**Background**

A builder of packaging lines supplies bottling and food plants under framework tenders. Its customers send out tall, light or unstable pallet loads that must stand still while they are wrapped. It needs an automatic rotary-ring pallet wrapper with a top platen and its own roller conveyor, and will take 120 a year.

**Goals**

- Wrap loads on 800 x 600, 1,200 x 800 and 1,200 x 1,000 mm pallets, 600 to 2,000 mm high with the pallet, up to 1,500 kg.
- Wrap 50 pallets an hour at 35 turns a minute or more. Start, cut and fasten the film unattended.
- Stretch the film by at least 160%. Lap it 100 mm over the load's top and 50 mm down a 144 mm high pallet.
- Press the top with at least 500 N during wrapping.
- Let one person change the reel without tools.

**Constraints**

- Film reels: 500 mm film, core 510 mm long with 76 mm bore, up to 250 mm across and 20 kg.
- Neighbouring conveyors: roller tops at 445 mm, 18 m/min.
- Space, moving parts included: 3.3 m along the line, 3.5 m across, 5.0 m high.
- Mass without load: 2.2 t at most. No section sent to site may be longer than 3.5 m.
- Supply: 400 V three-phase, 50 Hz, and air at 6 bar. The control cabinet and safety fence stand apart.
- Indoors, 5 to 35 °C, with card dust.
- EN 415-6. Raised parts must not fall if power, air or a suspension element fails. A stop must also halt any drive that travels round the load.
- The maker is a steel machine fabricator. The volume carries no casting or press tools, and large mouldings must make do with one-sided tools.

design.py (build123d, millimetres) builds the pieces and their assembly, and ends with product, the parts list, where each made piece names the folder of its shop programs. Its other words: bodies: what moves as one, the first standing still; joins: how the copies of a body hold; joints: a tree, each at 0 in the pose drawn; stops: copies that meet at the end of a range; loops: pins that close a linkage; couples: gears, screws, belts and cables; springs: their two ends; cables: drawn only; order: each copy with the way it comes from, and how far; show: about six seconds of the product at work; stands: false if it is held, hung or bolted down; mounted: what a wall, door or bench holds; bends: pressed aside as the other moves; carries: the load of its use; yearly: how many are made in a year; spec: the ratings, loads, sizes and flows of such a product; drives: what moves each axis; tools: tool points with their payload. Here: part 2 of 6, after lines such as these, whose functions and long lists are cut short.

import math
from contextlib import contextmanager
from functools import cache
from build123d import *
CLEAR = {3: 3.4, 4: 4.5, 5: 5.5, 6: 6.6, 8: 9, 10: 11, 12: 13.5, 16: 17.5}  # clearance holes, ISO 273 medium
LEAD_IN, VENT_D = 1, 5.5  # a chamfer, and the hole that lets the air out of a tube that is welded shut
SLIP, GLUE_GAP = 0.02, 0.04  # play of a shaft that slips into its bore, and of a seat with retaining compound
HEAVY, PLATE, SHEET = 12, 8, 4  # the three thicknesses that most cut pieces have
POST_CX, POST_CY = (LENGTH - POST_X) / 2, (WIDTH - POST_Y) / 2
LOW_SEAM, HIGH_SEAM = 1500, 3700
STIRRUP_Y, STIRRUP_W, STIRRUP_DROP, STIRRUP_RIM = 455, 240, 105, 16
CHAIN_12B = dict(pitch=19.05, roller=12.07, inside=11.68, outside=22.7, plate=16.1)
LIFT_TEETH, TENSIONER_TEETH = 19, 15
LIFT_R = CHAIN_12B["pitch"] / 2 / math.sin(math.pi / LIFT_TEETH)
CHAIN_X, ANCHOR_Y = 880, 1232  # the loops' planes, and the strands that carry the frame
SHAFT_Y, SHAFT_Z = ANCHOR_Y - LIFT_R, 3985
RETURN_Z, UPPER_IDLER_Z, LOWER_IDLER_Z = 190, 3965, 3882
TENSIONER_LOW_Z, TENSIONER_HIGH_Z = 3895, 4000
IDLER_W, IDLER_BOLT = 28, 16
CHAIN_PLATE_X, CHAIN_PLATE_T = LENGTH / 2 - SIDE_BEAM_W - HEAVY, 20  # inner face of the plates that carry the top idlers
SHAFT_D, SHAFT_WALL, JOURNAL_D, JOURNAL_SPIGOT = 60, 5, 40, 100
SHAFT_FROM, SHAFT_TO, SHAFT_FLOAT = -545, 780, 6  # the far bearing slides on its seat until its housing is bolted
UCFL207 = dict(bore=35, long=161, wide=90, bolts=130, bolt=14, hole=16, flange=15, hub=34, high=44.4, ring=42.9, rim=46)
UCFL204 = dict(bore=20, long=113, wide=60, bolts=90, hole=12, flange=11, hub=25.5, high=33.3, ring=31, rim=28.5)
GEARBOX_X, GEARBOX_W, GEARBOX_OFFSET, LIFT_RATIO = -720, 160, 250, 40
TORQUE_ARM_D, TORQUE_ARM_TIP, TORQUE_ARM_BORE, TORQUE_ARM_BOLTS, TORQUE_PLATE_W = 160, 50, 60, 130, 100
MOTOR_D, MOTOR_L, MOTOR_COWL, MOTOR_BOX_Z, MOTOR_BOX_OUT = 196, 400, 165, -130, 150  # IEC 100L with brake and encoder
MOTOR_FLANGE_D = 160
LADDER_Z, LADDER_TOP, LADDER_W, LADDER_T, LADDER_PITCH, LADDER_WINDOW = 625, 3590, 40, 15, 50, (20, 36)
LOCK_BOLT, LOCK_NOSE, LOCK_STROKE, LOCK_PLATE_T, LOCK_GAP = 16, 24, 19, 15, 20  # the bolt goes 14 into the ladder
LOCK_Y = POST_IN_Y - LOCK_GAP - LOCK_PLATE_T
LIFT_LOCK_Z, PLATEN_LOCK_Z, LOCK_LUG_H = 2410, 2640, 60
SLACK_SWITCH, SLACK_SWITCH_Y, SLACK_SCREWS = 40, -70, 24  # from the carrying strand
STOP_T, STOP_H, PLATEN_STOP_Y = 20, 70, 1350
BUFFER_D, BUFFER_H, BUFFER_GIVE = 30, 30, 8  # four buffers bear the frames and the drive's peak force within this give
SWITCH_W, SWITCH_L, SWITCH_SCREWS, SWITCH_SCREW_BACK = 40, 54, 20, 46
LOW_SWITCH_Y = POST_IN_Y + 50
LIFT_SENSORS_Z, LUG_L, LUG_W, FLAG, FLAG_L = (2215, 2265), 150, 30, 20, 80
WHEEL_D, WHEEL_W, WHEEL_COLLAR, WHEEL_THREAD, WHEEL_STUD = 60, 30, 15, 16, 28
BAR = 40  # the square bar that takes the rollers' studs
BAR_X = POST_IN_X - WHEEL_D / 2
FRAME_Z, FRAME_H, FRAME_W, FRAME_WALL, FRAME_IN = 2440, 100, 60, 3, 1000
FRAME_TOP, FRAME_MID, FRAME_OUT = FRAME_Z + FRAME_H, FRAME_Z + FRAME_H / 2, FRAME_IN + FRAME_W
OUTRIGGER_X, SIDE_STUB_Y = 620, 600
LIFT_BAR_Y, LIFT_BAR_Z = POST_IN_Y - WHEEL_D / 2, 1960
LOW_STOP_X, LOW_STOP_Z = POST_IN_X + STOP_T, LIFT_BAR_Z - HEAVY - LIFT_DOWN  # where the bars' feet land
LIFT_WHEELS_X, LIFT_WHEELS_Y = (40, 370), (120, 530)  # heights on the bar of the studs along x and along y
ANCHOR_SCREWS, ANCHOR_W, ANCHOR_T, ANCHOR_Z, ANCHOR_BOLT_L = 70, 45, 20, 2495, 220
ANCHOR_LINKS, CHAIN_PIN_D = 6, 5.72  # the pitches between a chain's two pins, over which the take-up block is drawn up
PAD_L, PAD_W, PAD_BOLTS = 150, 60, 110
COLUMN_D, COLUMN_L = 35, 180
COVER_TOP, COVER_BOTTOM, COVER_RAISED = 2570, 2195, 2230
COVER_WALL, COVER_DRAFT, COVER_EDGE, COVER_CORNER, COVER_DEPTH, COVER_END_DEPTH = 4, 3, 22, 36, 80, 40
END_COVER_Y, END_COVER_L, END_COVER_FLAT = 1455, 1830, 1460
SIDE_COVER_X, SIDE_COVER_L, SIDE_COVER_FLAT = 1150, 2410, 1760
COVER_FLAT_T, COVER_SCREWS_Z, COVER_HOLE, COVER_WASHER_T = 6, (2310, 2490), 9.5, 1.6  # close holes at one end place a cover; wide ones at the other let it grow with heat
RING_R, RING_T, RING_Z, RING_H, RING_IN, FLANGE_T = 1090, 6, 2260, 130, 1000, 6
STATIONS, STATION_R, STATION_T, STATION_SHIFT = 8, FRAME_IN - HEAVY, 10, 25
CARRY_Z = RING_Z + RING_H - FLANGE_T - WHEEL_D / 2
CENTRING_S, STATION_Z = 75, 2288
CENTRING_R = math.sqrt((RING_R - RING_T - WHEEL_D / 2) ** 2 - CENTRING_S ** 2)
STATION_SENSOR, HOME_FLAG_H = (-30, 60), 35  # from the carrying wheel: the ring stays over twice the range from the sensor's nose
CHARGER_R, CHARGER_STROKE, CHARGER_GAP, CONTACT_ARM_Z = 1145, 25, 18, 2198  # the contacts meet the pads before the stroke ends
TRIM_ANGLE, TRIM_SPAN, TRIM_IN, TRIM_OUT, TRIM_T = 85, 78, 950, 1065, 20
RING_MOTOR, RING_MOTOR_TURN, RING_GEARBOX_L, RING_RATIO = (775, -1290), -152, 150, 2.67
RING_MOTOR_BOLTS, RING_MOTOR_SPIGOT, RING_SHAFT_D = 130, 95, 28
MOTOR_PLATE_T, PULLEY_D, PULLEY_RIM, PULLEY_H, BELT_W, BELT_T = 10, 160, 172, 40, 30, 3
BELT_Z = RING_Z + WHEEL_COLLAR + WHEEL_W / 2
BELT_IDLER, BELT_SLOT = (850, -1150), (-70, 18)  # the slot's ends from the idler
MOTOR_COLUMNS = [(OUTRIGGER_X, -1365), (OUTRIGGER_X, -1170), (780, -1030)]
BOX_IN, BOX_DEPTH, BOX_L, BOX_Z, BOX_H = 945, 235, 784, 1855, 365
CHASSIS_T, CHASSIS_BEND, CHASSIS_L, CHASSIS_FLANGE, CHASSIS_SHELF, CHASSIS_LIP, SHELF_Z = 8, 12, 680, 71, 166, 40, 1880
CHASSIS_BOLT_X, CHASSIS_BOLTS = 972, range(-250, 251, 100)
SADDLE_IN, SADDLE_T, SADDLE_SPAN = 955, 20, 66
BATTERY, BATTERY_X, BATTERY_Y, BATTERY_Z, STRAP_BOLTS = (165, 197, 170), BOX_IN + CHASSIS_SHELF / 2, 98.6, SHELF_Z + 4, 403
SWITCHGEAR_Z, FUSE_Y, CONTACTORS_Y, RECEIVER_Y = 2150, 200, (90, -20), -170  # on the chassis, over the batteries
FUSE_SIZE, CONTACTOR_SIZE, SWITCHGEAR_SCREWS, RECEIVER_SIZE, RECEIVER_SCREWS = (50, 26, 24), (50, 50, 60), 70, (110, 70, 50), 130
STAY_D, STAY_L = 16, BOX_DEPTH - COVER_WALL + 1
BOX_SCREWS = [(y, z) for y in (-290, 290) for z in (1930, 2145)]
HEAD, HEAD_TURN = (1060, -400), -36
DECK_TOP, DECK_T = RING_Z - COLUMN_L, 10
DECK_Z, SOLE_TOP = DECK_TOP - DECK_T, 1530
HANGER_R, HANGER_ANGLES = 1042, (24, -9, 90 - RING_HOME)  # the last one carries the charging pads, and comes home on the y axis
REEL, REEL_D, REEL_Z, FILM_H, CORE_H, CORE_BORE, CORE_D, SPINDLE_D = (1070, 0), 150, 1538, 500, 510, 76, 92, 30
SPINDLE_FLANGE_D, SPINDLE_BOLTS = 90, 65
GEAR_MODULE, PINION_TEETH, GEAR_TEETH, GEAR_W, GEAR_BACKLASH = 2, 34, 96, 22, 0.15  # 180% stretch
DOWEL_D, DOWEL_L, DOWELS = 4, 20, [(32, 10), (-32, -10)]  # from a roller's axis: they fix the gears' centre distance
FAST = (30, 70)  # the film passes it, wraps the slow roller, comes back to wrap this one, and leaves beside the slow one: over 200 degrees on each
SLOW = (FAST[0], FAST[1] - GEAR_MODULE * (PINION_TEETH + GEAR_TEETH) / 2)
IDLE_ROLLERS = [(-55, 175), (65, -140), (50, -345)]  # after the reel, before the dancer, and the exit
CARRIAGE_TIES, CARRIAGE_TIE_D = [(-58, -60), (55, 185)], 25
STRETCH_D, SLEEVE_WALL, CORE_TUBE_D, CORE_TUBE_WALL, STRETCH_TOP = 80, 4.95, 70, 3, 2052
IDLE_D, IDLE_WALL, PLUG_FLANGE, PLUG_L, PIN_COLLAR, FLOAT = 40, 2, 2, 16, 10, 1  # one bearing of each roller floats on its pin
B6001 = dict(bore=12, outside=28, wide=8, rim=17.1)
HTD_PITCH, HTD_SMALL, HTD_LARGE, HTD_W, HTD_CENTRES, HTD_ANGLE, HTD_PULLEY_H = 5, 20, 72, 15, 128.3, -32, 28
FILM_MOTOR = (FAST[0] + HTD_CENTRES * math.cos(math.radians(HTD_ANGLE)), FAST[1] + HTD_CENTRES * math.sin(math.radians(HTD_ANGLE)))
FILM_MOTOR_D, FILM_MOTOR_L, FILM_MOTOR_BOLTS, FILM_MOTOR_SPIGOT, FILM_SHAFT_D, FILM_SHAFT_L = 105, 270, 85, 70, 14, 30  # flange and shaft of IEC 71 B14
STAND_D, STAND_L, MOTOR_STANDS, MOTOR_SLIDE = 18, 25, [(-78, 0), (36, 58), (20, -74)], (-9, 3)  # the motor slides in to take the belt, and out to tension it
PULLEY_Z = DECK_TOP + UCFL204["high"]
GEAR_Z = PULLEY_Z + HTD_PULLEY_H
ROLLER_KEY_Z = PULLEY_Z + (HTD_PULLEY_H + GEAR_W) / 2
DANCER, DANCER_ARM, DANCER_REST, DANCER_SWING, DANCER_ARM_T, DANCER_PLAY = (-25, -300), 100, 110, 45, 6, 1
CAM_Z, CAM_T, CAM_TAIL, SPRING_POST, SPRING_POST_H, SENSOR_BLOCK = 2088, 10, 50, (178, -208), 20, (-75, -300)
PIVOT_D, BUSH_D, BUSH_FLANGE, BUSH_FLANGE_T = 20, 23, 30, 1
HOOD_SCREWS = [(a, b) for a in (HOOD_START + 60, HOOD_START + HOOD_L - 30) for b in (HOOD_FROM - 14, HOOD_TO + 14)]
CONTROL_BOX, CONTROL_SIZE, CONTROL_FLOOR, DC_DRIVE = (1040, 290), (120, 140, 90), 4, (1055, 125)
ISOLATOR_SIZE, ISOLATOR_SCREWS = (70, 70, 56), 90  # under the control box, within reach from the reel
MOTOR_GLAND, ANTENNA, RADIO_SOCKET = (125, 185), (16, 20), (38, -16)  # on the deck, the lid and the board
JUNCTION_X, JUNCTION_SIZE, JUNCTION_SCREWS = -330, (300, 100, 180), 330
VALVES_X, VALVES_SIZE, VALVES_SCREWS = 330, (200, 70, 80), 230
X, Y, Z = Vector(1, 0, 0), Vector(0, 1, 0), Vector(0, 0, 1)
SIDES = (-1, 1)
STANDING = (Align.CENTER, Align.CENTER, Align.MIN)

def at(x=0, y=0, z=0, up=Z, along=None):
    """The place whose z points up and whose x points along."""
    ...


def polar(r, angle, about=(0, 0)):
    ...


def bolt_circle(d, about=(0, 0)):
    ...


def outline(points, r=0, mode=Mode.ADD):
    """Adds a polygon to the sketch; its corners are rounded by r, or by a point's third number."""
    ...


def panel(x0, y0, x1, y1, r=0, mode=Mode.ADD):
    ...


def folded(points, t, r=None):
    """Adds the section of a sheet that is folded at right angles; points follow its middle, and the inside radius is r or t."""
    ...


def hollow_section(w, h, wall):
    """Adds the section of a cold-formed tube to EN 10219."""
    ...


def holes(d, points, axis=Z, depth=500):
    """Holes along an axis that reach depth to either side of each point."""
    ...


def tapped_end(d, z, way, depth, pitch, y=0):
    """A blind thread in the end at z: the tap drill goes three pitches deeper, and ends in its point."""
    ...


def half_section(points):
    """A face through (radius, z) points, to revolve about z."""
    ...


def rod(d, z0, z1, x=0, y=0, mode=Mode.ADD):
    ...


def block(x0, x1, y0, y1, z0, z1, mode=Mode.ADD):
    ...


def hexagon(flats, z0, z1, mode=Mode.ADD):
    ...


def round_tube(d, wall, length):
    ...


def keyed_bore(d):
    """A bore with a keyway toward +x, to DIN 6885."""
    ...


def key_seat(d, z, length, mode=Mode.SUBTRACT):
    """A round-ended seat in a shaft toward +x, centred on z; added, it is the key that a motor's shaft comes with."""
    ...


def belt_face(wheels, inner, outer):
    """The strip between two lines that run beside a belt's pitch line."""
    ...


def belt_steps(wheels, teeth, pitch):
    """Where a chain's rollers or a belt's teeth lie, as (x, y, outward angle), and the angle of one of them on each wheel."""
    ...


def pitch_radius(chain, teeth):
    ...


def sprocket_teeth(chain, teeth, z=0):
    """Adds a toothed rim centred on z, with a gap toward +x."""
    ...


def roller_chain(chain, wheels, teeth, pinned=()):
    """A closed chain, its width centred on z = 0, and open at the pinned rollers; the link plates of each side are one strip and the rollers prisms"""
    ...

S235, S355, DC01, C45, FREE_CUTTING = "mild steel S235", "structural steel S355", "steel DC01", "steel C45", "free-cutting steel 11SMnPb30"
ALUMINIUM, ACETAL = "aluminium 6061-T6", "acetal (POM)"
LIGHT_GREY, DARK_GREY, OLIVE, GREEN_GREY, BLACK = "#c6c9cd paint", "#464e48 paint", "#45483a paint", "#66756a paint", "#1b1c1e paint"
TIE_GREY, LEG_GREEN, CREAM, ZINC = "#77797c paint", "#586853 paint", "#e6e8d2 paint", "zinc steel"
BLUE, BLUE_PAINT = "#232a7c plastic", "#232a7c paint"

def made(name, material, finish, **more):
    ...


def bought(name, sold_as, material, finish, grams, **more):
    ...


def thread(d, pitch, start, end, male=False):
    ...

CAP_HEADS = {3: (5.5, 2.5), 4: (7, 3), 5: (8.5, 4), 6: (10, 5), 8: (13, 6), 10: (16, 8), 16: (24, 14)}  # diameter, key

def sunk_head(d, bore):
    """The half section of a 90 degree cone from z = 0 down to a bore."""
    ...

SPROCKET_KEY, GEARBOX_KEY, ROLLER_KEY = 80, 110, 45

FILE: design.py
def ladder(z0, z1):
    """The part of a ladder strip between two heights, along x from 0; a window lies across the posts' seam."""
    with BuildPart() as strip:
        with BuildSketch():
            panel(0, -LADDER_W / 2, z1 - z0, LADDER_W / 2, 2)
            with Locations(*[(z - z0, 0) for z in range(LADDER_Z + 3 * LADDER_PITCH // 2, LADDER_TOP, LADDER_PITCH) if z0 <= z <= z1]):
                RectangleRounded(LADDER_WINDOW[1], LADDER_WINDOW[0], 4, mode=Mode.SUBTRACT)
        extrude(amount=LADDER_T)
    return strip.part


@made("Lower ladder", S355, LIGHT_GREY)
def make_lower_ladder():
    return ladder(LADDER_Z, LOW_SEAM)


@made("Upper ladder", S355, LIGHT_GREY)
def make_upper_ladder():
    return ladder(LOW_SEAM, LADDER_TOP)


@made("Frame stop", S235, LIGHT_GREY)
def make_frame_stop():
    """Ends the way down of the platen frame, or carries a buffer for the lifting frame"""
    with BuildPart() as stop:
        Box(BAR, STOP_T, STOP_H, align=STANDING)
    return stop.part


@made("Buffer pad", S235, LIGHT_GREY)
def make_buffer_pad():
    with BuildPart() as pad:
        with BuildSketch():
            RectangleRounded(BAR, BUFFER_D, 2)
        extrude(amount=HEAVY)
        holes(8, [(0, 0)])
    return pad.part


@made("Switch flag", S235, LIGHT_GREY)
def make_switch_flag():
    """Covers an end sensor from its trip point to beyond the end of the lift"""
    with BuildPart() as flag:
        Box(FLAG, FLAG, FLAG_L, align=STANDING)
    return flag.part


@made("Post pad", S235, LIGHT_GREY)
def make_post_pad():
    """Gives a screw M6 its thread on a thin tube"""
    with BuildPart() as pad:
        with BuildSketch():
            RectangleRounded(30, 30, 4)
        extrude(amount=PLATE)
        holes(6, [(0, 0)])
    return pad.part


SWITCH_HOLES = [(s * SWITCH_SCREWS / 2, -SWITCH_SCREW_BACK) for s in SIDES]


@made("Switch pad", S235, LIGHT_GREY)
def make_switch_pad():
    """Drawn about the switch's sensing face."""
    with BuildPart() as pad:
        with BuildSketch():
            panel(-SWITCH_W / 2, -SWITCH_L - 4, SWITCH_W / 2, -SWITCH_W / 2, 4)
        extrude(amount=PLATE)
        holes(5, SWITCH_HOLES)
    return pad.part


# ---------------------------------------------------------------- lift drive
TENSIONER_R = pitch_radius(CHAIN_12B, TENSIONER_TEETH)
LIFT_LOOP = {  # in the order of the chain: (y, z, radius)
    "drive": (SHAFT_Y, SHAFT_Z, LIFT_R),
    "upper tensioner": (STIRRUP_Y, TENSIONER_HIGH_Z, -TENSIONER_R),
    "front upper idler": (-ANCHOR_Y - LIFT_R, UPPER_IDLER_Z, LIFT_R),
    "front return": (-ANCHOR_Y - LIFT_R, RETURN_Z, LIFT_R),
    "front lower idler": (-ANCHOR_Y + LIFT_R, LOWER_IDLER_Z, -LIFT_R),
    "lower tensioner": (-STIRRUP_Y, TENSIONER_LOW_Z, TENSIONER_R),
    "rear lower idler": (SHAFT_Y - 2 * LIFT_R, LOWER_IDLER_Z, -LIFT_R),
    "rear return": (SHAFT_Y, RETURN_Z, LIFT_R)}
LIFT_WHEELS = [(y, z - RETURN_Z, r) for y, z, r in LIFT_LOOP.values()]
LIFT_WHEEL_TEETH = [TENSIONER_TEETH if "tensioner" in name else LIFT_TEETH for name in LIFT_LOOP]
LIFT_ROLLERS, LIFT_TURNS = belt_steps(LIFT_WHEELS, LIFT_WHEEL_TEETH, CHAIN_12B["pitch"])
LIFT_PHASES = dict(zip(LIFT_LOOP, LIFT_TURNS))


def chain_ends(sy):
    """The heights of the two rollers at which a carrying strand is pinned: the upper carries the frame, and the lower closes the loop."""
    strand = sorted(z + RETURN_Z for y, z, _ in LIFT_ROLLERS if abs(y - sy * ANCHOR_Y) < 0.01)
    upper = strand.index(min(strand, key=lambda z: abs(z - ANCHOR_Z)))
    return strand[upper], strand[upper - ANCHOR_LINKS]


LIFT_CHAIN = "roller chain 12B-1, simplex, 20.4 m, with four connecting pins"


@bought("Lift chain", LIFT_CHAIN, "steel", "#45443f paint", 23000)
def make_lift_chain():
    return roller_chain(CHAIN_12B, LIFT_WHEELS, LIFT_WHEEL_TEETH, [(sy * ANCHOR_Y, z - RETURN_Z) for sy in SIDES for z in chain_ends(sy)])


@bought("Chain pin", LIFT_CHAIN, "case-hardening steel 16MnCr5", "bright steel", 11)
def make_chain_pin():
    """With its head and its clip."""
    with BuildPart() as pin:
        rod(CHAIN_PIN_D, -ANCHOR_W / 2 - 4, ANCHOR_W / 2 + 4)
        for s in SIDES:
            rod(10, s * (ANCHOR_W / 2 + 0.05), s * (ANCHOR_W / 2 + 2))
    return pin.part


SPROCKET_HUB, SPROCKET_L, SPROCKET_SCREW_Z = 70, 85, 40


@bought("Drive sprocket", "sprocket 12B-1, 19 teeth, hub 70 x 85, bore 40, keyway 12, hardened teeth", C45, "steel", 2400,
        threads=[thread(8, 1.25, (SPROCKET_HUB / 2, 0, SPROCKET_SCREW_Z), (JOURNAL_D / 2 + 3, 0, SPROCKET_SCREW_Z))])
def make_drive_sprocket():
    with BuildPart() as sprocket:
        sprocket_teeth(CHAIN_12B, LIFT_TEETH)
        rod(SPROCKET_HUB, 0, SPROCKET_L)
        keyed_bore(JOURNAL_D)
        holes(8, [(SPROCKET_HUB / 2, 0, SPROCKET_SCREW_Z)], X, 14)
    return sprocket.part


def idler_wheel(teeth):
    with BuildPart() as wheel:
        sprocket_teeth(CHAIN_12B, teeth)
        holes(30.06, [(0, 0)])
    return wheel.part


def idler_race():
    with BuildPart() as race:
        rod(38, -IDLER_W / 2, IDLER_W / 2)
        revolve(half_section([(15, -5.42), (20, -5.42), (20, 5.42), (15, 5.42)]), Axis.Z, mode=Mode.SUBTRACT)
        holes(IDLER_BOLT + 0.2, [(0, 0)])
    return race.part


IDLER, TENSIONER = (f"idler sprocket 12B-1, {n} teeth, on a sealed ball bearing, bore 16" for n in (LIFT_TEETH, TENSIONER_TEETH))


@bought("Idler sprocket", IDLER, C45, "steel", 800)
def make_idler_sprocket():
    return idler_wheel(LIFT_TEETH)


@bought("Idler race", IDLER, "bearing steel 100Cr6", "bright steel", 170)
def make_idler_race():
    return idler_race()


@bought("Tensioner sprocket", TENSIONER, C45, "steel", 480)
def make_tensioner_sprocket():
    return idler_wheel(TENSIONER_TEETH)


@bought("Tensioner race", TENSIONER, "bearing steel 100Cr6", "bright steel", 170)
def make_tensioner_race():
    return idler_race()


@made("Cross shaft", S355, "#4f7a63 paint")
def make_cross_shaft():
    with BuildPart() as tube:
        rod(SHAFT_D, 0, SHAFT_TO - SHAFT_FROM)
        holes(SHAFT_D - 2 * SHAFT_WALL, [(0, 0)], depth=2000)
    return tube.part


JOURNAL_END = CHAIN_PLATE_X - 2
SPROCKET_KEY_X = CHAIN_X + 2 - SPROCKET_KEY / 2
END_SEATS = [(JOURNAL_END - SPROCKET_KEY_X, SPROCKET_KEY)]  # middle and length
DRIVE_SEATS = [*END_SEATS, (JOURNAL_END + GEARBOX_X + GEARBOX_W / 2, GEARBOX_KEY)]


def journal(tube_end, seats, play=0):
    """z = 0 is the outer end, and z runs inward: bearing seat, keyed length, collar, and the spigot in the tube."""
    shoulder, collar, face = UCFL207["high"] - 2 + play, JOURNAL_END - tube_end - 9, JOURNAL_END - tube_end
    bearing, seat, spigot = (UCFL207["bore"] - SLIP) / 2, (JOURNAL_D - SLIP) / 2, SHAFT_D / 2 - SHAFT_WALL - 0.05
    with BuildPart() as shaft:
        revolve(half_section([(0, 0), (bearing - 1, 0), (bearing, 1), (bearing, shoulder), (seat - 0.5, shoulder), (seat, shoulder + 0.5), (seat, collar),
                (SHAFT_D / 2 - 1, collar), (SHAFT_D / 2 - 1, face), (spigot, face), (spigot, face + JOURNAL_SPIGOT - 1), (spigot - 1, face + JOURNAL_SPIGOT),
                (0, face + JOURNAL_SPIGOT)]), Axis.Z)
        for z, length in seats:
            key_seat(JOURNAL_D, z, length)
    return shaft.part


@made("Drive journal", S355, "steel")
def make_drive_journal():
    return journal(-SHAFT_FROM, DRIVE_SEATS)


@made("End journal", S355, "steel")
def make_end_journal():
    return journal(SHAFT_TO, END_SEATS, SHAFT_FLOAT)


def motor_frame():
    """Finned stator frame with its terminal box toward +y; the flange lies on z = 0."""
    back = MOTOR_COWL - MOTOR_L
    with BuildPart() as frame:
        with BuildSketch(Plane.XY.offset(-30)):
            Circle(MOTOR_D * 0.43)
            with PolarLocations(MOTOR_D * 0.45, 24):
                Rectangle(MOTOR_D * 0.1 - 0.2, 4)
        extrude(amount=back + 30)
        rod(MOTOR_FLANGE_D, -30, 0)
        block(-45, 45, 70, MOTOR_BOX_OUT - 8, MOTOR_BOX_Z - 50, MOTOR_BOX_Z + 50)
        block(-47, 47, MOTOR_BOX_OUT - 8, MOTOR_BOX_OUT, MOTOR_BOX_Z - 52, MOTOR_BOX_Z + 52)  # lid
        holes(24.06, [(0, 0)])
        rod(84.6, back + 29.95, -39.95, mode=Mode.SUBTRACT)  # the rotor's room
    return frame.part


def motor_cowl():
    with BuildPart() as cowl:
        rod(MOTOR_D, -MOTOR_L, MOTOR_COWL - MOTOR_L)
        fillet(cowl.edges().group_by(Axis.Z)[0], 14)
        rod(MOTOR_D - 14, 6 - MOTOR_L, 0, mode=Mode.SUBTRACT)
        with BuildSketch(Plane.XY.offset(-MOTOR_L)):
            with PolarLocations(46, 12):
                Rectangle(44, 8)
        extrude(amount=6, mode=Mode.SUBTRACT)  # air grille
    return cowl.part


def motor_brake():
    """Spring-applied disc brake, with the encoder behind it."""
    back = MOTOR_COWL - MOTOR_L
    with BuildPart() as brake:
        rod(148, back - 55, back)
        rod(60, back - 95, back - 55)
        holes(24.2, [(0, 0)])
    return brake.part


def motor_rotor(pinion, reach):
    """Rotor with its fan, and the gearbox's first pinion."""
    with BuildPart() as rotor:
        rod(24, 20 - MOTOR_L, 0.5)
        rod(84, MOTOR_COWL - MOTOR_L + 30, -40)
        rod(pinion, 0.5, reach)
        with Locations((0, 0, 38 - MOTOR_L)):
            with PolarLocations(40, 6):
                Box(62, 3, 36)
    return rotor.part


LIFT_GEARMOTOR = "parallel-shaft helical gearbox 40:1, hollow bore 40, with IEC 100L brake motor 2.2 kW 400 V 1430 rpm and encoder"
LIFT_WHEEL_D = 150


@bought("Lift gear case", LIFT_GEARMOTOR, "cast iron", GREEN_GREY, 19000, threads=[thread(10, 1.5, (*p, 0), (*p, 17)) for p in bolt_circle(TORQUE_ARM_BOLTS)])
def make_lift_gear_case():
    """Drawn about the hollow shaft; the motor's axis lies toward -x."""
    ends = [(0, 0, 92), (-GEARBOX_OFFSET, 0, 125)]
    with BuildPart() as case:
        extrude(Face(belt_face(ends, -1, 0).outer_wire()), GEARBOX_W, dir=Z)
        chamfer(case.edges().group_by(Axis.Z)[0] + case.edges().group_by(Axis.Z)[-1], 8)
        extrude(Pos(0, 0, 29.95) * Face(belt_face(ends, -13, -12).outer_wire()), GEARBOX_W - 59.9, dir=Z, mode=Mode.SUBTRACT)
        holes(56.06, [(0, 0)])
        holes(32, [(-GEARBOX_OFFSET, 0, GEARBOX_W)], depth=35)
        holes(10, bolt_circle(TORQUE_ARM_BOLTS), depth=17)
    return case.part


@bought("Lift gear output", LIFT_GEARMOTOR, "case-hardening steel 16MnCr5", "steel", 7000)
def make_lift_gear_output():
    """Hollow shaft with the last wheel."""
    with BuildPart() as output:
        rod(56, 1, GEARBOX_W - 1)
        rod(70, 30, GEARBOX_W - 30)
        rod(LIFT_WHEEL_D, 70, 120)
        keyed_bore(JOURNAL_D)
    return output.part


@bought("Lift motor frame", LIFT_GEARMOTOR, "aluminium", GREEN_GREY, 13000)
def make_lift_motor_frame():
    return motor_frame()


@bought("Lift motor cowl", LIFT_GEARMOTOR, "mild steel", GREEN_GREY, 900)
def make_lift_motor_cowl():
    return motor_cowl()


@bought("Lift motor brake", LIFT_GEARMOTOR, "steel", "blackened steel", 5200)
def make_lift_motor_brake():
    return motor_brake()


@bought("Lift motor rotor", LIFT_GEARMOTOR, "steel", "steel", 6500)
def make_lift_motor_rotor():
    return motor_rotor(30, 85)


LAYSHAFT_D = GEARBOX_OFFSET - LIFT_WHEEL_D / 2 - 15 - 1
LAYSHAFT_X = -(LIFT_WHEEL_D + LAYSHAFT_D + 1) / 2


@bought("Lift gear layshaft", LIFT_GEARMOTOR, "case-hardening steel 16MnCr5", "steel", 5000)
def make_lift_gear_layshaft():
    with BuildPart() as layshaft:
        rod(30, 29.95, GEARBOX_W - 29.95)
        rod(LAYSHAFT_D, 80, 115)
    return layshaft.part


LOCK = "locking air cylinder 30 x 19 with a hardened bolt 16, spring out and air in, nose M24 x 1.5, with quick-exhaust valve and 24 V reed switch"


@bought("Lock body", LOCK, "steel", "anodised aluminium", 420, threads=[thread(LOCK_NOSE, 1.5, (0, 0, 0), (0, 0, LOCK_PLATE_T), True)])
def make_lock_body():
    with BuildPart() as body:
        rod(38, -75, -10)
        hexagon(36, -10, 0)
        rod(LOCK_NOSE, 0, LOCK_PLATE_T)
        rod(LOCK_BOLT + 0.06, -30, LOCK_PLATE_T, mode=Mode.SUBTRACT)
        rod(30.06, -53.05, -42.95 + LOCK_STROKE, mode=Mode.SUBTRACT)
    return body.part


@bought("Lock bolt", LOCK, "alloy steel 42CrMo4", "bright steel", 130)
def make_lock_bolt():
    """Drawn in."""
    with BuildPart() as bolt:
        rod(LOCK_BOLT, -45, LOCK_PLATE_T)
        chamfer(bolt.edges().group_by(Axis.Z)[-1], 1)
        rod(30, -53, -43)  # piston
    return bolt.part


@bought("Limit switch", "inductive proximity switch 40 x 40 x 54, 24 V, 15 mm range, NC, IP67", "PA6", "#d9dbdc plastic", 140)
def make_limit_switch():
    """Its sensing face lies on y = 0, and its back on z = 0."""
    with BuildPart() as switch:
        block(-SWITCH_W / 2, SWITCH_W / 2, -SWITCH_L, 0, 0, SWITCH_W)
        fillet(switch.edges().filter_by(Axis.Y), 3)
        holes(CLEAR[5], SWITCH_HOLES)
    return switch.part


SLACK_HOLES = [(s * SLACK_SCREWS / 2, SLACK_SWITCH_Y) for s in SIDES]


@bought("Slack switch", "slack-chain switch with a sprung shoe, 24 V, positive opening, IP67", "PA6", "#d9dbdc plastic", 160)
def make_slack_switch():
    """Drawn about the carrying strand."""
    half, shoe = SLACK_SWITCH / 2, -CHAIN_12B["plate"] / 2 - 0.05
    with BuildPart() as switch:
        block(-half, half, SLACK_SWITCH_Y - half, SLACK_SWITCH_Y + half, 0, SLACK_SWITCH)
        fillet(switch.edges().filter_by(Axis.Z), 3)
        with Locations(at(0, shoe - 5, SLACK_SWITCH - 12, -Y)):
            Cylinder(5, shoe - SLACK_SWITCH_Y - half, align=STANDING)
        block(-12, 12, shoe - 8, shoe, SLACK_SWITCH - 24, SLACK_SWITCH)
        holes(CLEAR[5], SLACK_HOLES)
    return switch.part


# ---------------------------------------------------------------- lifting frame
def frame_tube(length, mitres=(0, 0), w=FRAME_W, h=FRAME_H, wall=FRAME_WALL, vents=()):
    """A tube along z from 0, w along x; its ends are mitred about y. Holes in its +x wall vent it for welding."""
    with BuildPart() as tube:
        with BuildSketch(Plane.XY.offset(-w)):
            hollow_section(w, h, wall)
        extrude(amount=length + 2 * w)
        for z, angle, keep in zip((0, length), mitres, (Keep.TOP, Keep.BOTTOM)):
            split(bisect_by=Plane((0, 0, z), z_dir=Z.rotate(Axis.Y, -angle)), keep=keep)
        if vents:
            holes(VENT_D, [(w / 2, 0, z) for z in vents], X, 10)
    return tube.part


CORNER_MEMBER_L = 2 * (FRAME_IN * math.sqrt(2) - FRAME_IN - FRAME_W / 2)
OUTRIGGER_END = END_COVER_Y - COVER_WALL - COVER_FLAT_T
SIDE_STUB_END = SIDE_COVER_X - COVER_WALL - COVER_FLAT_T
REAR_FITTINGS = [x + s * span / 2 for x, span in ((JUNCTION_X, JUNCTION_SCREWS), (VALVES_X, VALVES_SCREWS)) for s in SIDES]


@made("Side member", S235, DARK_GREY)
def make_side_member():
    return frame_tube(2 * LOCK_Y, vents=[LOCK_Y + s * SIDE_STUB_Y for s in SIDES])


@made("End member", S235, DARK_GREY)
def make_end_member():
    return frame_tube(2 * FRAME_IN, vents=[FRAME_IN + s * OUTRIGGER_X for s in SIDES])


@made("Corner member", S235, DARK_GREY)
def make_corner_member():
    return frame_tube(CORNER_MEMBER_L, (45, -45), vents=[CORNER_MEMBER_L / 2])


@made("Outrigger", S235, DARK_GREY)
def make_outrigger():
    return frame_tube(OUTRIGGER_END - FRAME_OUT)


@made("Side stub", S235, DARK_GREY)
def make_side_stub():
    return frame_tube(SIDE_STUB_END - FRAME_OUT)


@made("Cover flat", S235, DARK_GREY)
def make_cover_flat():
    with BuildPart() as flat:
        with BuildSketch():
            panel(-FRAME_W / 2, COVER_SCREWS_Z[0] - 25 - FRAME_Z, FRAME_W / 2, FRAME_H - 5, 5)
        extrude(amount=COVER_FLAT_T)
        holes(6, [(0, z - FRAME_Z) for z in COVER_SCREWS_Z])
    return flat.part


@made("Bolting pad", S235, DARK_GREY)
def make_bolting_pad():
    with BuildPart() as pad:
        with BuildSketch():
            RectangleRounded(PAD_L, PAD_W, 6)
        extrude(amount=HEAVY)
        holes(10, [(s * PAD_BOLTS / 2, 0) for s in SIDES])
    return pad.part


@made("Frame pad", S235, DARK_GREY, folder="post_pad")
def make_frame_pad():
    return make_post_pad()


@made("Landing pad", S235, DARK_GREY, folder="buffer_pad")
def make_landing_pad():
    """Takes the buffer on which a push rod stands."""
    return make_buffer_pad()


@made("Sensor lug", S235, DARK_GREY)
def make_sensor_lug():
    """Drawn about its sensor; its root lies toward -x"""
    with BuildPart() as lug:
        with BuildSketch():
            outline([(LUG_W / 2 - LUG_L, -LUG_W / 2, 0), (LUG_W / 2, -LUG_W / 2), (LUG_W / 2, LUG_W / 2), (LUG_W / 2 - LUG_L, LUG_W / 2, 0)], 6)
        extrude(amount=PLATE)
        holes(12, [(0, 0)])
    return lug.part


@made("Lock plate", S235, DARK_GREY)
def make_lock_plate():
    """Closes a side member, joins it to the roller bar and takes a locking bolt at its origin."""
    with BuildPart() as plate:
        with BuildSketch():
            panel(BAR_X + BAR / 2 - POST_CX, -32, 26, FRAME_TOP - LIFT_LOCK_Z, 2)
        extrude(amount=LOCK_PLATE_T)
        holes(LOCK_NOSE, [(0, 0)])
    return plate.part


def roller_bar(length, along_x, along_y):
    with BuildPart() as bar:
        Box(BAR, BAR, length, align=STANDING)
        holes(WHEEL_THREAD, [(0, 0, z) for z in along_x], X)
        holes(WHEEL_THREAD, [(0, 0, z) for z in along_y], Y)
    return bar.part


@made("Roller bar", S235, DARK_GREY)
def make_roller_bar():
    return roller_bar(FRAME_TOP - LIFT_BAR_Z, LIFT_WHEELS_X, LIFT_WHEELS_Y)


@made("Bar foot", S235, DARK_GREY)
def make_bar_foot():
    """Drawn about its roller bar, x and y pointing out of the portal: one toe lands on the buffer, the other works the low switch."""
    half, stop_x, switch_y = BAR / 2, LOW_STOP_X + STOP_T / 2 + 5 - BAR_X, LOW_SWITCH_Y + SWITCH_W / 2 - LIFT_BAR_Y
    with BuildPart() as foot:
        with BuildSketch():
            outline([(-half, -half), (stop_x, -half), (stop_x, half + 5), (half, half + 5), (half, switch_y), (-half, switch_y)], 4)
        extrude(amount=HEAVY)
    return foot.part


ANCHOR_HOLES = [(0, s * ANCHOR_SCREWS / 2) for s in SIDES]


@made("Anchor plate", S235, DARK_GREY)
def make_anchor_plate():
    """Drawn about the carrying strand."""
    bar_x, bar_y, inner = BAR_X + BAR / 2 - CHAIN_X, LIFT_BAR_Y - ANCHOR_Y, SLACK_SWITCH_Y - SLACK_SWITCH / 2 - 5
    with BuildPart() as plate:
        with BuildSketch():
            outline([(-32, inner), (bar_x + 60, inner), (bar_x + 60, bar_y + 8), (bar_x, bar_y + 8), (32, ANCHOR_SCREWS / 2 + 18), (-32, ANCHOR_SCREWS / 2 + 18)], 6)
            RectangleRounded(32, 40, 4, mode=Mode.SUBTRACT)
        extrude(amount=HEAVY)
        holes(CLEAR[12], ANCHOR_HOLES)
        holes(5, SLACK_HOLES)
    return plate.part


def chain_block(bolts):
    """Drawn about the pin that goes through both its cheeks and the chain."""
    with BuildPart() as anchor:
        with BuildSketch():
            RectangleRounded(ANCHOR_W, ANCHOR_SCREWS + 28, 6)
            RectangleRounded(CHAIN_12B["outside"] + 0.8, ANCHOR_T + 4, 1.5, mode=Mode.SUBTRACT)
        extrude(amount=ANCHOR_T / 2, both=True)
        holes(bolts, ANCHOR_HOLES)
        holes(5.8, [(0, 0, 0)], X)
    return anchor.part


@made("Chain anchor", S355, ZINC)
def make_chain_anchor():
    """The frame stands on it by two bolts, which are turned in it to level the corner"""
    return chain_block(12)


@made("Take up block", S355, ZINC)
def make_take_up_block():
    """Nuts draw it up the same two bolts by as much as 80, which is four pitches"""
    return chain_block(CLEAR[12])


def tapped_bar(d, length, size, pitch, ends):
    with BuildPart() as bar:
        rod(d, 0, length)
        for z, way in ((0, 1), (length, -1))[:ends]:
            tapped_end(size, z, way, 2.2 * size, pitch)
    return bar.part


@made("Column", S235, DARK_GREY)
def make_column():
    return tapped_bar(COLUMN_D, COLUMN_L, 12, 1.75, 1)


def cover_body(length, flat, raised, inset):
    """A cover's solid shape, less inset all round: rim on z = 0, y up from its lower edge."""
    half, high, crease = length / 2 - inset, COVER_TOP - COVER_BOTTOM - inset, flat / 2
    slope = (COVER_DEPTH - COVER_END_DEPTH) / (length / 2 - crease)
    step = [(-crease - 50, inset, 60 - inset), (-crease + 10, raised + inset, 60 + inset), (crease - 10, raised + inset, 60 + inset),
            (crease + 50, inset, 60 - inset)] if raised else []
    top = COVER_DEPTH - inset
    with BuildPart() as body:
        with BuildSketch():
            outline([(-half, inset), *step, (half, inset), (half, high), (-half, high)], COVER_CORNER - inset)
        extrude(amount=COVER_DEPTH + 5, taper=COVER_DRAFT)
        with BuildSketch(Plane.XZ):
            outline([(-half - 20, -5), (half + 20, -5), (half + 20, top - slope * (half + 20 - crease)), (crease, top, 100 - inset),
                    (-crease, top, 100 - inset), (-half - 20, top - slope * (half + 20 - crease))])
        extrude(amount=2 * high, both=True, mode=Mode.INTERSECT)
        face = body.faces().filter_by(lambda f: f.normal_at().Z > 0.9)
        fillet([e for e in face.edges() if sum(e.is_same(other) for other in face.edges()) == 1], COVER_EDGE - inset)
    return body.part


def cover(length, flat, raised, screws_x):
    with BuildPart() as shell:
        add(cover_body(length, flat, raised, 0))
        add(cover_body(length, flat, raised, COVER_WALL), mode=Mode.SUBTRACT)
        for s, d in zip(SIDES, (CLEAR[6], COVER_HOLE)):
            holes(d, [(s * screws_x, z - COVER_BOTTOM) for z in COVER_SCREWS_Z])
    return shell.part


END_COVER, SIDE_COVER = (END_COVER_L, END_COVER_FLAT, 0), (SIDE_COVER_L, SIDE_COVER_FLAT, COVER_RAISED - COVER_BOTTOM)


@made("End cover", "ABS", BLUE)
def make_end_cover():
    return cover(*END_COVER, OUTRIGGER_X)


@made("Side cover", "ABS", BLUE)
def make_side_cover():
    """Its lower edge is raised in the middle, where the battery box and the carriage pass."""
    return cover(*SIDE_COVER, SIDE_STUB_Y)


# ---------------------------------------------------------------- ring, its wheel stations and its drive
@made("Ring band", S355, DARK_GREY)
def make_ring_band():
    """Half of the ring's web."""
    with BuildPart() as band:
        revolve(half_section([(RING_R - RING_T, 0), (RING_R, 0), (RING_R, RING_H), (RING_R - RING_T, RING_H)]), Axis.Z, 180)
    return band.part


def ring_sector(inside, outside, thick, span):
    """A flat arc about the x axis."""
    with BuildPart() as sector:
        revolve(Rot(0, 0, -span / 2) * half_section([(inside, 0), (outside, 0), (outside, thick), (inside, thick)]), Axis.Z, span)
    return sector.part


@made("Ring flange", S355, DARK_GREY)
def make_ring_flange():
    return ring_sector(RING_IN, RING_R - RING_T, FLANGE_T, 90)


@made("Trim weight", S235, DARK_GREY)
def make_trim_weight():
    """Balances the carriage across the line to the battery box"""
    return ring_sector(TRIM_IN, TRIM_OUT, TRIM_T, TRIM_SPAN)


@made("Hanger pad", S235, DARK_GREY)
def make_hanger_pad():
    """Spreads a column's pull over the flange, out to the web"""
    with BuildPart() as pad:
        with BuildSketch():
            RectangleRounded(RING_R - RING_T - RING_IN, PAD_L, 10)
        extrude(amount=HEAVY)
        holes(COLUMN_D + 0.3, [(0, 0)])
    return pad.part


@made("Home flag", S235, DARK_GREY)
def make_home_flag():
    with BuildPart() as flag:
        Box(20, HOME_FLAG_H, 40)
    return flag.part


@made("Station plate", S235, GREEN_GREY)
def make_station_plate():
    """Drawn about the carrying wheel's stud."""
    with BuildPart() as plate:
        with BuildSketch():
            panel(STATION_SHIFT - PAD_L / 2 - 5, STATION_Z - CARRY_Z, STATION_SHIFT + PAD_L / 2 + 5, FRAME_MID + PAD_W / 2 - CARRY_Z, 4)
        extrude(amount=STATION_T)
        holes(WHEEL_THREAD, [(0, 0)])
        holes(12, [STATION_SENSOR])
        holes(CLEAR[10], [(STATION_SHIFT + s * PAD_BOLTS / 2, FRAME_MID - CARRY_Z) for s in SIDES])
    return plate.part


@made("Station foot", S235, GREEN_GREY)
def make_station_foot():
    with BuildPart() as foot:
        with BuildSketch():
            outline([(STATION_R - CENTRING_R, -24), (24, -24, 15), (24, 24, 15), (STATION_R - CENTRING_R, 24)])
        extrude(amount=HEAVY)
        holes(WHEEL_THREAD, [(0, 0)])
    return foot.part


def from_motor(p):
    return (p[0] - RING_MOTOR[0], p[1] - RING_MOTOR[1])


@made("Motor plate", S235, GREEN_GREY)
def make_motor_plate():
    with BuildPart() as plate:
        with BuildSketch():
            outline([(-185, -92), (85, -92), (85, 100), (122, 115), (122, 190), (30, 300), (-25, 300), (-185, 150)], 12)
            with Locations(from_motor((BELT_IDLER[0] + sum(BELT_SLOT) / 2, BELT_IDLER[1]))):
                SlotCenterToCenter(BELT_SLOT[1] - BELT_SLOT[0], CLEAR[WHEEL_THREAD], mode=Mode.SUBTRACT)  # the belt is tensioned here
        extrude(amount=MOTOR_PLATE_T)
        holes(RING_MOTOR_SPIGOT + 0.4, [(0, 0)])
        holes(CLEAR[8], bolt_circle(RING_MOTOR_BOLTS))
        holes(CLEAR[12], [from_motor(p) for p in MOTOR_COLUMNS])
    return plate.part


RING_GEARMOTOR = "inline helical gearbox 2.67:1, shaft 28, with IEC 100L brake motor 2.2 kW 400 V 1430 rpm and encoder"
PULLEY_SEAT = BELT_Z - PULLEY_H / 2 - (RING_Z - MOTOR_PLATE_T)  # above the gearbox's flange


@bought("Ring gear case", RING_GEARMOTOR, "cast iron", GREEN_GREY, 8000, threads=[thread(8, 1.25, (*p, 0), (*p, -18)) for p in bolt_circle(RING_MOTOR_BOLTS)])
def make_ring_gear_case():
    low = -RING_GEARBOX_L
    with BuildPart() as case:
        revolve(half_section([(16, low), (84, low), (84, low + 14), (74, low + 20), (80, low + 60), (80, -30), (74, -22), (80, -20), (80, 0),
                (RING_MOTOR_SPIGOT / 2, 0), (RING_MOTOR_SPIGOT / 2, 4), (17.53, 4), (17.53, -39.95), (62, -39.95), (62, -90.05), (16, -90.05)]), Axis.Z)
        holes(8, bolt_circle(RING_MOTOR_BOLTS), depth=18)
    return case.part


@bought("Ring gear output", RING_GEARMOTOR, "case-hardening steel 16MnCr5", "steel", 3500,
        threads=[thread(10, 1.5, (0, 0, PULLEY_SEAT + PULLEY_H - 1), (0, 0, PULLEY_SEAT + PULLEY_H - 25))])
def make_ring_gear_output():
    """Output shaft with its key and wheel."""
    top = PULLEY_SEAT + PULLEY_H - 1
    with BuildPart() as output:
        rod(120, -90, -40)
        rod(35, -40, PULLEY_SEAT)
        rod(RING_SHAFT_D - 0.02, PULLEY_SEAT, top)
        key_seat(RING_SHAFT_D, PULLEY_SEAT + PULLEY_H / 2, 32, Mode.ADD)
        holes(10, [(0, 0, top)], depth=24)
    return output.part


@bought("Ring motor frame", RING_GEARMOTOR, "aluminium", GREEN_GREY, 13000)
def make_ring_motor_frame():
    return motor_frame()


@bought("Ring motor cowl", RING_GEARMOTOR, "mild steel", GREEN_GREY, 900)
def make_ring_motor_cowl():
    return motor_cowl()


@bought("Ring motor brake", RING_GEARMOTOR, "steel", "blackened steel", 5200)
def make_ring_motor_brake():
    return motor_brake()

@bought("Ring motor rotor", RING_GEARMOTOR, "steel", "steel", 6500)
def make_ring_motor_rotor():
    return motor_rotor(30, RING_GEARBOX_L - 90.5)


@made("Ring pulley", ALUMINIUM, "aluminium")
def make_ring_pulley():
    flange = (PULLEY_H - BELT_W) / 2 - 1
    with BuildPart() as pulley:
        revolve(half_section([(0, 0), (PULLEY_RIM / 2, 0), (PULLEY_RIM / 2, flange), (PULLEY_D / 2, flange), (PULLEY_D / 2, PULLEY_H - flange),
                (PULLEY_RIM / 2, PULLEY_H - flange), (PULLEY_RIM / 2, PULLEY_H), (0, PULLEY_H)]), Axis.Z)
        keyed_bore(RING_SHAFT_D)
    return pulley.part


RING_WHEELS = [(0, 0, RING_R + BELT_T / 2), (*RING_MOTOR, (PULLEY_D + BELT_T) / 2), (*BELT_IDLER, -(WHEEL_D + BELT_T) / 2)]


@bought("Ring belt", "flat belt 30 x 3, rubber on aramid cords, 7.4 m, finger-spliced in place", "rubber", "black rubber", 800)
def make_ring_belt():
    with BuildPart() as belt:
        extrude(belt_face(RING_WHEELS, -BELT_T / 2, BELT_T / 2), BELT_W / 2, both=True)
    return belt.part


CHARGER = "two-pole charging collector 30 V 50 A on a guided compact air cylinder 20 x 25, spring return"
CHARGE_PLATE_H, CHARGE_PLATE_SCREWS = 14, [(35, s * 25) for s in SIDES]  # from the contacts' middle
CHARGER_W, CHARGER_DROP, CHARGER_SCREWS = 44, 118, [(s * 14, -10) for s in SIDES]
CHARGER_TOP = CONTACT_ARM_Z + PLATE + CHARGE_PLATE_H + CHARGER_GAP + CHARGER_DROP


@made("Contact arm", S235, DARK_GREY)
def make_contact_arm():
    """Drawn about a hanger column: holds the pads outside and under the ring, so that their cable crosses no wheel's track"""
    reach = CHARGER_R - HANGER_R
    with BuildPart() as arm:
        with BuildSketch():
            panel(-30, -38, reach + 50, 38, 12)
        extrude(amount=PLATE)
        holes(COLUMN_D + 0.3, [(0, 0)])
        holes(6, [(reach + x, y) for x, y in CHARGE_PLATE_SCREWS])
    return arm.part


@made("Charger plate", S235, DARK_GREY)
def make_charger_plate():
    """Drawn about the charger's top: reaches from the rear member over the ring"""
    root, low, high = FRAME_OUT - CHARGER_R, FRAME_Z + 10 - CHARGER_TOP, FRAME_TOP - 10 - CHARGER_TOP
    with BuildPart() as plate:
        with BuildSketch():
            outline([(root, low, 0), (-32, low - 30), (-32, -30), (32, -30), (32, low - 30), (root + 30, high), (root, high, 0)], 8)
        extrude(amount=PLATE)
        holes(6, CHARGER_SCREWS)
    return plate.part


@bought("Charger body", CHARGER, "aluminium", "anodised aluminium", 260)
def make_charger_body():
    half = CHARGER_W / 2
    with BuildPart() as body:
        block(-half, half, -half, half, -80, 0)
        block(-8.03, 8.03, -8.03, 8.03, -80, -19.95, Mode.SUBTRACT)
        block(-12.03, 12.03, -12.03, 12.03, -30.05 - CHARGER_STROKE, -19.95, Mode.SUBTRACT)
        holes(CLEAR[6], [(x, 0, z) for x, z in CHARGER_SCREWS], Y)
    return body.part


@bought("Charger contacts", CHARGER, "copper in PA6", "copper", 140)
def make_charger_contacts():
    with BuildPart() as contacts:
        block(-12, 12, -12, 12, -30, -20)  # piston
        block(-8, 8, -8, 8, 20 - CHARGER_DROP, -30)
        block(-16, 16, -26, 26, 6 - CHARGER_DROP, 20 - CHARGER_DROP)
        for s in SIDES:
            rod(14, -CHARGER_DROP, 6 - CHARGER_DROP, y=s * 15)
    return contacts.part


@bought("Charging pads", "two-pole charging contact plate 30 V 50 A", "copper in PA6", "copper", 110)
def make_charging_pads():
    with BuildPart() as pads:
        block(-20, 46, -36, 36, 0, 6)
        for s in SIDES:
            block(-15, 15, s * 4, s * 28, 6, CHARGE_PLATE_H)
        holes(CLEAR[6], CHARGE_PLATE_SCREWS)
    return pads.part


# ---------------------------------------------------------------- battery box
CHASSIS_TOP = RING_Z - SADDLE_T
SWITCHGEAR = [("Battery fuse", FUSE_Y, SWITCHGEAR_SCREWS), *[("Contactor", y, SWITCHGEAR_SCREWS) for y in CONTACTORS_Y], ("Stop receiver", RECEIVER_Y, RECEIVER_SCREWS)]
SWITCHGEAR_HOLES = [y + s * span / 2 for _, y, span in SWITCHGEAR for s in SIDES]


@made("Battery chassis", S235, DARK_GREY)
def make_battery_chassis():
    """x points away from the ring's centre and y up; the web's outer face and the shelf's top lie on 0."""
    t, top = CHASSIS_T, CHASSIS_TOP - SHELF_Z
    with BuildPart() as chassis:
        with BuildSketch():
            folded([(CHASSIS_FLANGE - t, top - t / 2), (-t / 2, top - t / 2), (-t / 2, -t / 2), (CHASSIS_SHELF + t / 2, -t / 2),
                    (CHASSIS_SHELF + t / 2, CHASSIS_LIP)], t, CHASSIS_BEND)
        extrude(amount=CHASSIS_L / 2, both=True)
        holes(CLEAR[10], [(CHASSIS_BOLT_X - BOX_IN, top, z) for z in CHASSIS_BOLTS], Y, 10)
        holes(6, [(0, SWITCHGEAR_Z - SHELF_Z, y) for y in SWITCHGEAR_HOLES], X, 10)
        holes(CLEAR[8], [(BATTERY_X - BOX_IN, 0, s * STRAP_BOLTS / 2) for s in SIDES], Y, 10)
    return chassis.part


@made("Ballast", S235, DARK_GREY)
def make_ballast():
    """Welded under the ring, out to its web, along both edges: it spreads the battery box's twist over 1.2 m of the section,
    and brings that side up to the carriage's moment with a half-used reel."""
    with BuildPart() as saddle:
        add(ring_sector(SADDLE_IN, RING_R, SADDLE_T, SADDLE_SPAN))
        holes(10, [(CHASSIS_BOLT_X, y) for y in CHASSIS_BOLTS])
    return saddle.part


TERMINALS, TERMINAL_TOP = [(-55, s * 70) for s in SIDES], BATTERY[2] + 10


@bought("Battery", "thin-plate pure lead battery 12 V 42 Ah, for fast charge without a current limit", "ABS", "#2a2c2e plastic", 14900)
def make_battery():
    with BuildPart() as battery:
        Box(*BATTERY, align=STANDING)
        fillet(battery.edges(), 6)
        for p in TERMINALS:
            rod(16, BATTERY[2], TERMINAL_TOP, *p)
    return battery.part


@made("Battery mat", "rubber NBR", "#55585a plastic")
def make_battery_mat():
    """Beds the batteries, and lifts their edges out of the shelf's bends"""
    with BuildPart() as mat:
        with BuildSketch():
            RectangleRounded(CHASSIS_SHELF - 2 * CHASSIS_BEND, STRAP_BOLTS - 20, 5)
        extrude(amount=BATTERY_Z - SHELF_Z)
    return mat.part


@bought("Battery fuse", "strip fuse 58 V 63 A in an insulated holder with a lid", "PA6", "#a01818 plastic", 45)
def make_battery_fuse():
    return lugged_box(FUSE_SIZE, SWITCHGEAR_SCREWS, X)


@bought("Contactor", "DC contactor 48 V 80 A, normally open, with mirror contact, coil 24 V", "PA6", "#2a2c2e plastic", 370)
def make_contactor():
    return lugged_box(CONTACTOR_SIZE, SWITCHGEAR_SCREWS, X)


@bought("Stop receiver", "wireless emergency stop receiver 24 V, PL d, two monitored relay outputs, built-in antenna and fuse 2 A", "PC", "#d8b21c plastic", 350)
def make_stop_receiver():
    return lugged_box(RECEIVER_SIZE, RECEIVER_SCREWS, X)


@made("Battery strap", S235, ZINC)
def make_battery_strap():
    with BuildPart() as strap:
        with BuildSketch():
            RectangleRounded(STRAP_BOLTS + 36, 40, 6)
        extrude(amount=PLATE)
        holes(8, [(s * STRAP_BOLTS / 2, 0) for s in SIDES])
    return strap.part


@made("Cover stay", S235, DARK_GREY)
def make_cover_stay():
    return tapped_bar(STAY_D, STAY_L, 6, 1, 1)


def box_body(inset):
    """The battery cover's solid shape, less inset all round, with a sunk field in its face."""
    with BuildPart() as body:
        with BuildSketch():
            RectangleRounded(BOX_L - 2 * inset, BOX_H - 2 * inset, COVER_CORNER + 4 - inset)
        extrude(amount=BOX_DEPTH - inset, taper=COVER_DRAFT)
        fillet(body.edges().group_by(Axis.Z)[-1], COVER_EDGE - inset)
        with BuildSketch(Plane.XY.offset(BOX_DEPTH - inset - 5)):
            with Locations((0, 40)):
                RectangleRounded(370 + inset / 2, 60 + inset / 2, 12 + inset / 4)
        extrude(amount=6, taper=-60, mode=Mode.SUBTRACT)
    return body.part


@made("Battery cover", "ABS", BLUE)
def make_battery_cover():
    with BuildPart() as shell:
        add(box_body(0))
        add(box_body(COVER_WALL), mode=Mode.SUBTRACT)
        for s, d in zip(SIDES, (CLEAR[6], COVER_HOLE)):
            holes(d, [(y, z - BOX_Z - BOX_H / 2) for y, z in BOX_SCREWS if s * y > 0])
    return shell.part


# ---------------------------------------------------------------- film carriage
def in_head(x, y):
    """A point of the ring, in the rollers' frame."""
    p = Vector(x - HEAD[0], y - HEAD[1]).rotate(Axis.Z, -HEAD_TURN)
    return (p.X, p.Y)


HANGERS = [polar(HANGER_R, angle) for angle in HANGER_ANGLES]
CONTROL_SCREWS = [(0, s * (CONTROL_SIZE[1] / 2 + 9)) for s in SIDES]
DC_DRIVE_SCREWS = [(s * 62, 0) for s in SIDES]
ISOLATOR_HOLES = [(s * ISOLATOR_SCREWS / 2, 0) for s in SIDES]
STANDS = [(FILM_MOTOR[0] + x, FILM_MOTOR[1] + y) for x, y in MOTOR_STANDS]
SOLE_SCREWS = {10: CARRIAGE_TIES, 8: [*IDLE_ROLLERS, FAST, SLOW]}
ROLLERS_L = DECK_Z - SOLE_TOP  # between the two plates
DANCER_L = ROLLERS_L - 2 * (BUSH_FLANGE_T + DANCER_ARM_T) - DANCER_PLAY  # between the dancer's arms


def shared_holes():
    """What both plates have: the screws of the idle rollers and ties, the dancer's bush, and the slot that ends its swing."""
    holes(CLEAR[8], IDLE_ROLLERS)
    holes(CLEAR[10], CARRIAGE_TIES)
    holes(BUSH_D, [DANCER])
    with BuildSketch(mode=Mode.PRIVATE) as slot:
        SlotArc(Edge.make_three_point_arc(*[polar(DANCER_ARM, DANCER_REST - DANCER_SWING * f, DANCER) for f in (0.005, 0.5, 0.995)]), CAP_HEADS[8][0] + 0.9)
    extrude(slot.sketch, DECK_T, dir=Z, mode=Mode.SUBTRACT)


@made("Carriage deck", S235, "#aeb5a8 paint")
def make_carriage_deck():
    with BuildPart() as deck:
        with BuildSketch():
            outline([in_head(*p) for p in [(905, 465), (1120, 400), (1145, 0), (1332, -368), (1143, -672), (905, -770), (720, -715), (760, -570), (895, -400),
                    (970, -100), (970, 200)]], 25)
            for wide, points in ((FILM_MOTOR_D + 2, [FILM_MOTOR]), (CLEAR[8], STANDS)):
                with Locations(*[polar(sum(MOTOR_SLIDE) / 2, HTD_ANGLE, p) for p in points]):
                    SlotCenterToCenter(MOTOR_SLIDE[1] - MOTOR_SLIDE[0], wide, HTD_ANGLE, mode=Mode.SUBTRACT)
        extrude(amount=DECK_T)
        shared_holes()
        holes(CLEAR[12], [in_head(*p) for p in HANGERS])
        holes(SPINDLE_D + 1, [in_head(*REEL)])
        holes(8, [in_head(*p) for p in bolt_circle(SPINDLE_BOLTS, REEL)])
        holes(34, [FAST, SLOW])
        holes(10, [SPRING_POST, *[(a + s * UCFL204["bolts"] / 2, b) for a, b in (FAST, SLOW) for s in SIDES]])
        holes(DOWEL_D, [(a + x, b + y) for a, b in (FAST, SLOW) for x, y in DOWELS])
        holes(6, [*HOOD_SCREWS, *[in_head(x + dx, y + dy) for (x, y), screws in ((CONTROL_BOX, CONTROL_SCREWS + ISOLATOR_HOLES), (DC_DRIVE, DC_DRIVE_SCREWS))
                for dx, dy in screws]])
        holes(CLEAR[6], [SENSOR_BLOCK])
        holes(20, [MOTOR_GLAND])
    return deck.part


@made("Carriage sole", ALUMINIUM, "anodised aluminium")
def make_carriage_sole():
    with BuildPart() as sole:
        with BuildSketch():
            outline([(-85, -315), (35, -380), (85, -360), (85, 210), (-85, 210)], 18)
        extrude(amount=PLATE)
        shared_holes()
        holes(CLEAR[8], [FAST, SLOW])
        for d, points in SOLE_SCREWS.items():  # flush, as the sole sweeps just over the conveyor
            for p in points:
                revolve(at(*p, up=-Z) * sunk_head(d, CLEAR[d]), Axis((*p, 0), Z), mode=Mode.SUBTRACT)
    return sole.part


@made("Carriage tie", ALUMINIUM, "anodised aluminium")
def make_carriage_tie():
    return tapped_bar(CARRIAGE_TIE_D, ROLLERS_L, 10, 1.5, 2)


STRETCH_Z = SOLE_TOP + PIN_COLLAR + FLOAT + PLUG_FLANGE  # the core tube's lower end
JOURNAL_FLANGE = 6


@made("Stretch core", S235, "steel")
def make_stretch_core():
    return round_tube(CORE_TUBE_D, CORE_TUBE_WALL, STRETCH_TOP - STRETCH_Z)


@made("Stretch sleeve", "TPU", "#8d9078 plastic")
def make_stretch_sleeve():
    return round_tube(STRETCH_D, SLEEVE_WALL, STRETCH_TOP - STRETCH_Z)


@made("Stretch journal", S355, "steel")
def make_stretch_journal():
    """z = 0 is the core tube's upper end."""
    spigot, seat = CORE_TUBE_D / 2 - CORE_TUBE_WALL - 0.15, (UCFL204["bore"] - SLIP) / 2
    shoulder, top = PULLEY_Z - UCFL204["ring"] - STRETCH_TOP, GEAR_Z + GEAR_W - 0.5 - STRETCH_TOP
    with BuildPart() as journal:
        revolve(half_section([(0, -PLUG_L), (spigot - 1, -PLUG_L), (spigot, 1 - PLUG_L), (spigot, 0), (CORE_TUBE_D / 2 - 1, 0),
                (CORE_TUBE_D / 2 - 1, JOURNAL_FLANGE), (14, JOURNAL_FLANGE), (14, shoulder), (seat, shoulder), (seat, top - 1), (seat - 1, top), (0, top)]),
                Axis.Z)
        key_seat(UCFL204["bore"], ROLLER_KEY_Z - STRETCH_TOP, ROLLER_KEY)
        tapped_end(8, top, -1, 18, 1.25)
    return journal.part


def roller_plug(d, wall):
    """Closes a roller's tube; z = 0 is its outer face, with the seat of a bearing 6001."""
    spigot, seat = d / 2 - wall - 0.04, (B6001["outside"] + GLUE_GAP) / 2
    with BuildPart() as plug:
        revolve(half_section([(seat + 0.4, 0), (d / 2 - 0.5, 0), (d / 2 - 0.5, PLUG_FLANGE), (spigot, PLUG_FLANGE), (spigot, PLUG_L - 0.8),
                (spigot - 0.8, PLUG_L), (11, PLUG_L), (11, B6001["wide"]), (seat, B6001["wide"]), (seat, 0.4)]), Axis.Z)
    return plug.part


@made("Stretch plug", ALUMINIUM, "aluminium")
def make_stretch_plug():
    return roller_plug(CORE_TUBE_D, CORE_TUBE_WALL)


@made("Idle plug", ALUMINIUM, "aluminium")
def make_idle_plug():
    return roller_plug(IDLE_D, IDLE_WALL)


@made("Idle tube", ALUMINIUM, "anodised aluminium")
def make_idle_tube():
    return round_tube(IDLE_D, IDLE_WALL, ROLLERS_L - FLOAT - 2 * (PIN_COLLAR + PLUG_FLANGE))


@made("Dancer tube", ALUMINIUM, "anodised aluminium")
def make_dancer_tube():
    return round_tube(IDLE_D, IDLE_WALL, DANCER_L - FLOAT - 2 * (PIN_COLLAR + PLUG_FLANGE))


@made("Roller pin", FREE_CUTTING, "steel")
def make_roller_pin():
    seat, top = (B6001["bore"] - SLIP) / 2, PIN_COLLAR + B6001["wide"] + FLOAT + 1
    with BuildPart() as pin:
        revolve(half_section([(0, 0), (8, 0), (8.5, 0.5), (8.5, PIN_COLLAR), (seat, PIN_COLLAR), (seat, top - 0.6), (seat - 0.6, top), (0, top)]), Axis.Z)
        holes(8, [(0, 0)])
    return pin.part


def gear_blank(teeth, bore):
    return round_tube(GEAR_MODULE * (teeth + 2), (GEAR_MODULE * (teeth + 2) - bore) / 2, GEAR_W)


def spur_gear(teeth):
    """Adds a disc with involute teeth of 20 degrees, one of them toward +x."""
    pitch = GEAR_MODULE * teeth / 2
    base, tip, root = pitch * math.cos(math.radians(20)), pitch + GEAR_MODULE, pitch - 1.25 * GEAR_MODULE
    involute = lambda r: math.degrees(math.tan(a := math.acos(min(base / r, 1))) - a)
    half = lambda r: 90 / teeth - math.degrees(GEAR_BACKLASH / 2 / pitch) + involute(pitch) - involute(r)
    edges = []
    for k in range(teeth):
        angle = 360 * k / teeth
        rise, fall = ([polar(r, angle + s * half(r)) for r in (root, pitch, tip)] for s in SIDES)
        edges += [Edge.make_three_point_arc(*rise), Edge.make_three_point_arc(rise[2], polar(tip, angle), fall[2]), Edge.make_three_point_arc(*fall[::-1]),
                  Edge.make_three_point_arc(fall[0], polar(root, angle + 180 / teeth), polar(root, angle + 360 / teeth - half(root)))]
    extrude(Face(Wire(edges)), GEAR_W, dir=Z)


@made("Stretch pinion", C45, "steel")
def make_stretch_pinion():
    with BuildPart() as pinion:
        spur_gear(PINION_TEETH)
        keyed_bore(UCFL204["bore"])
    return pinion.part
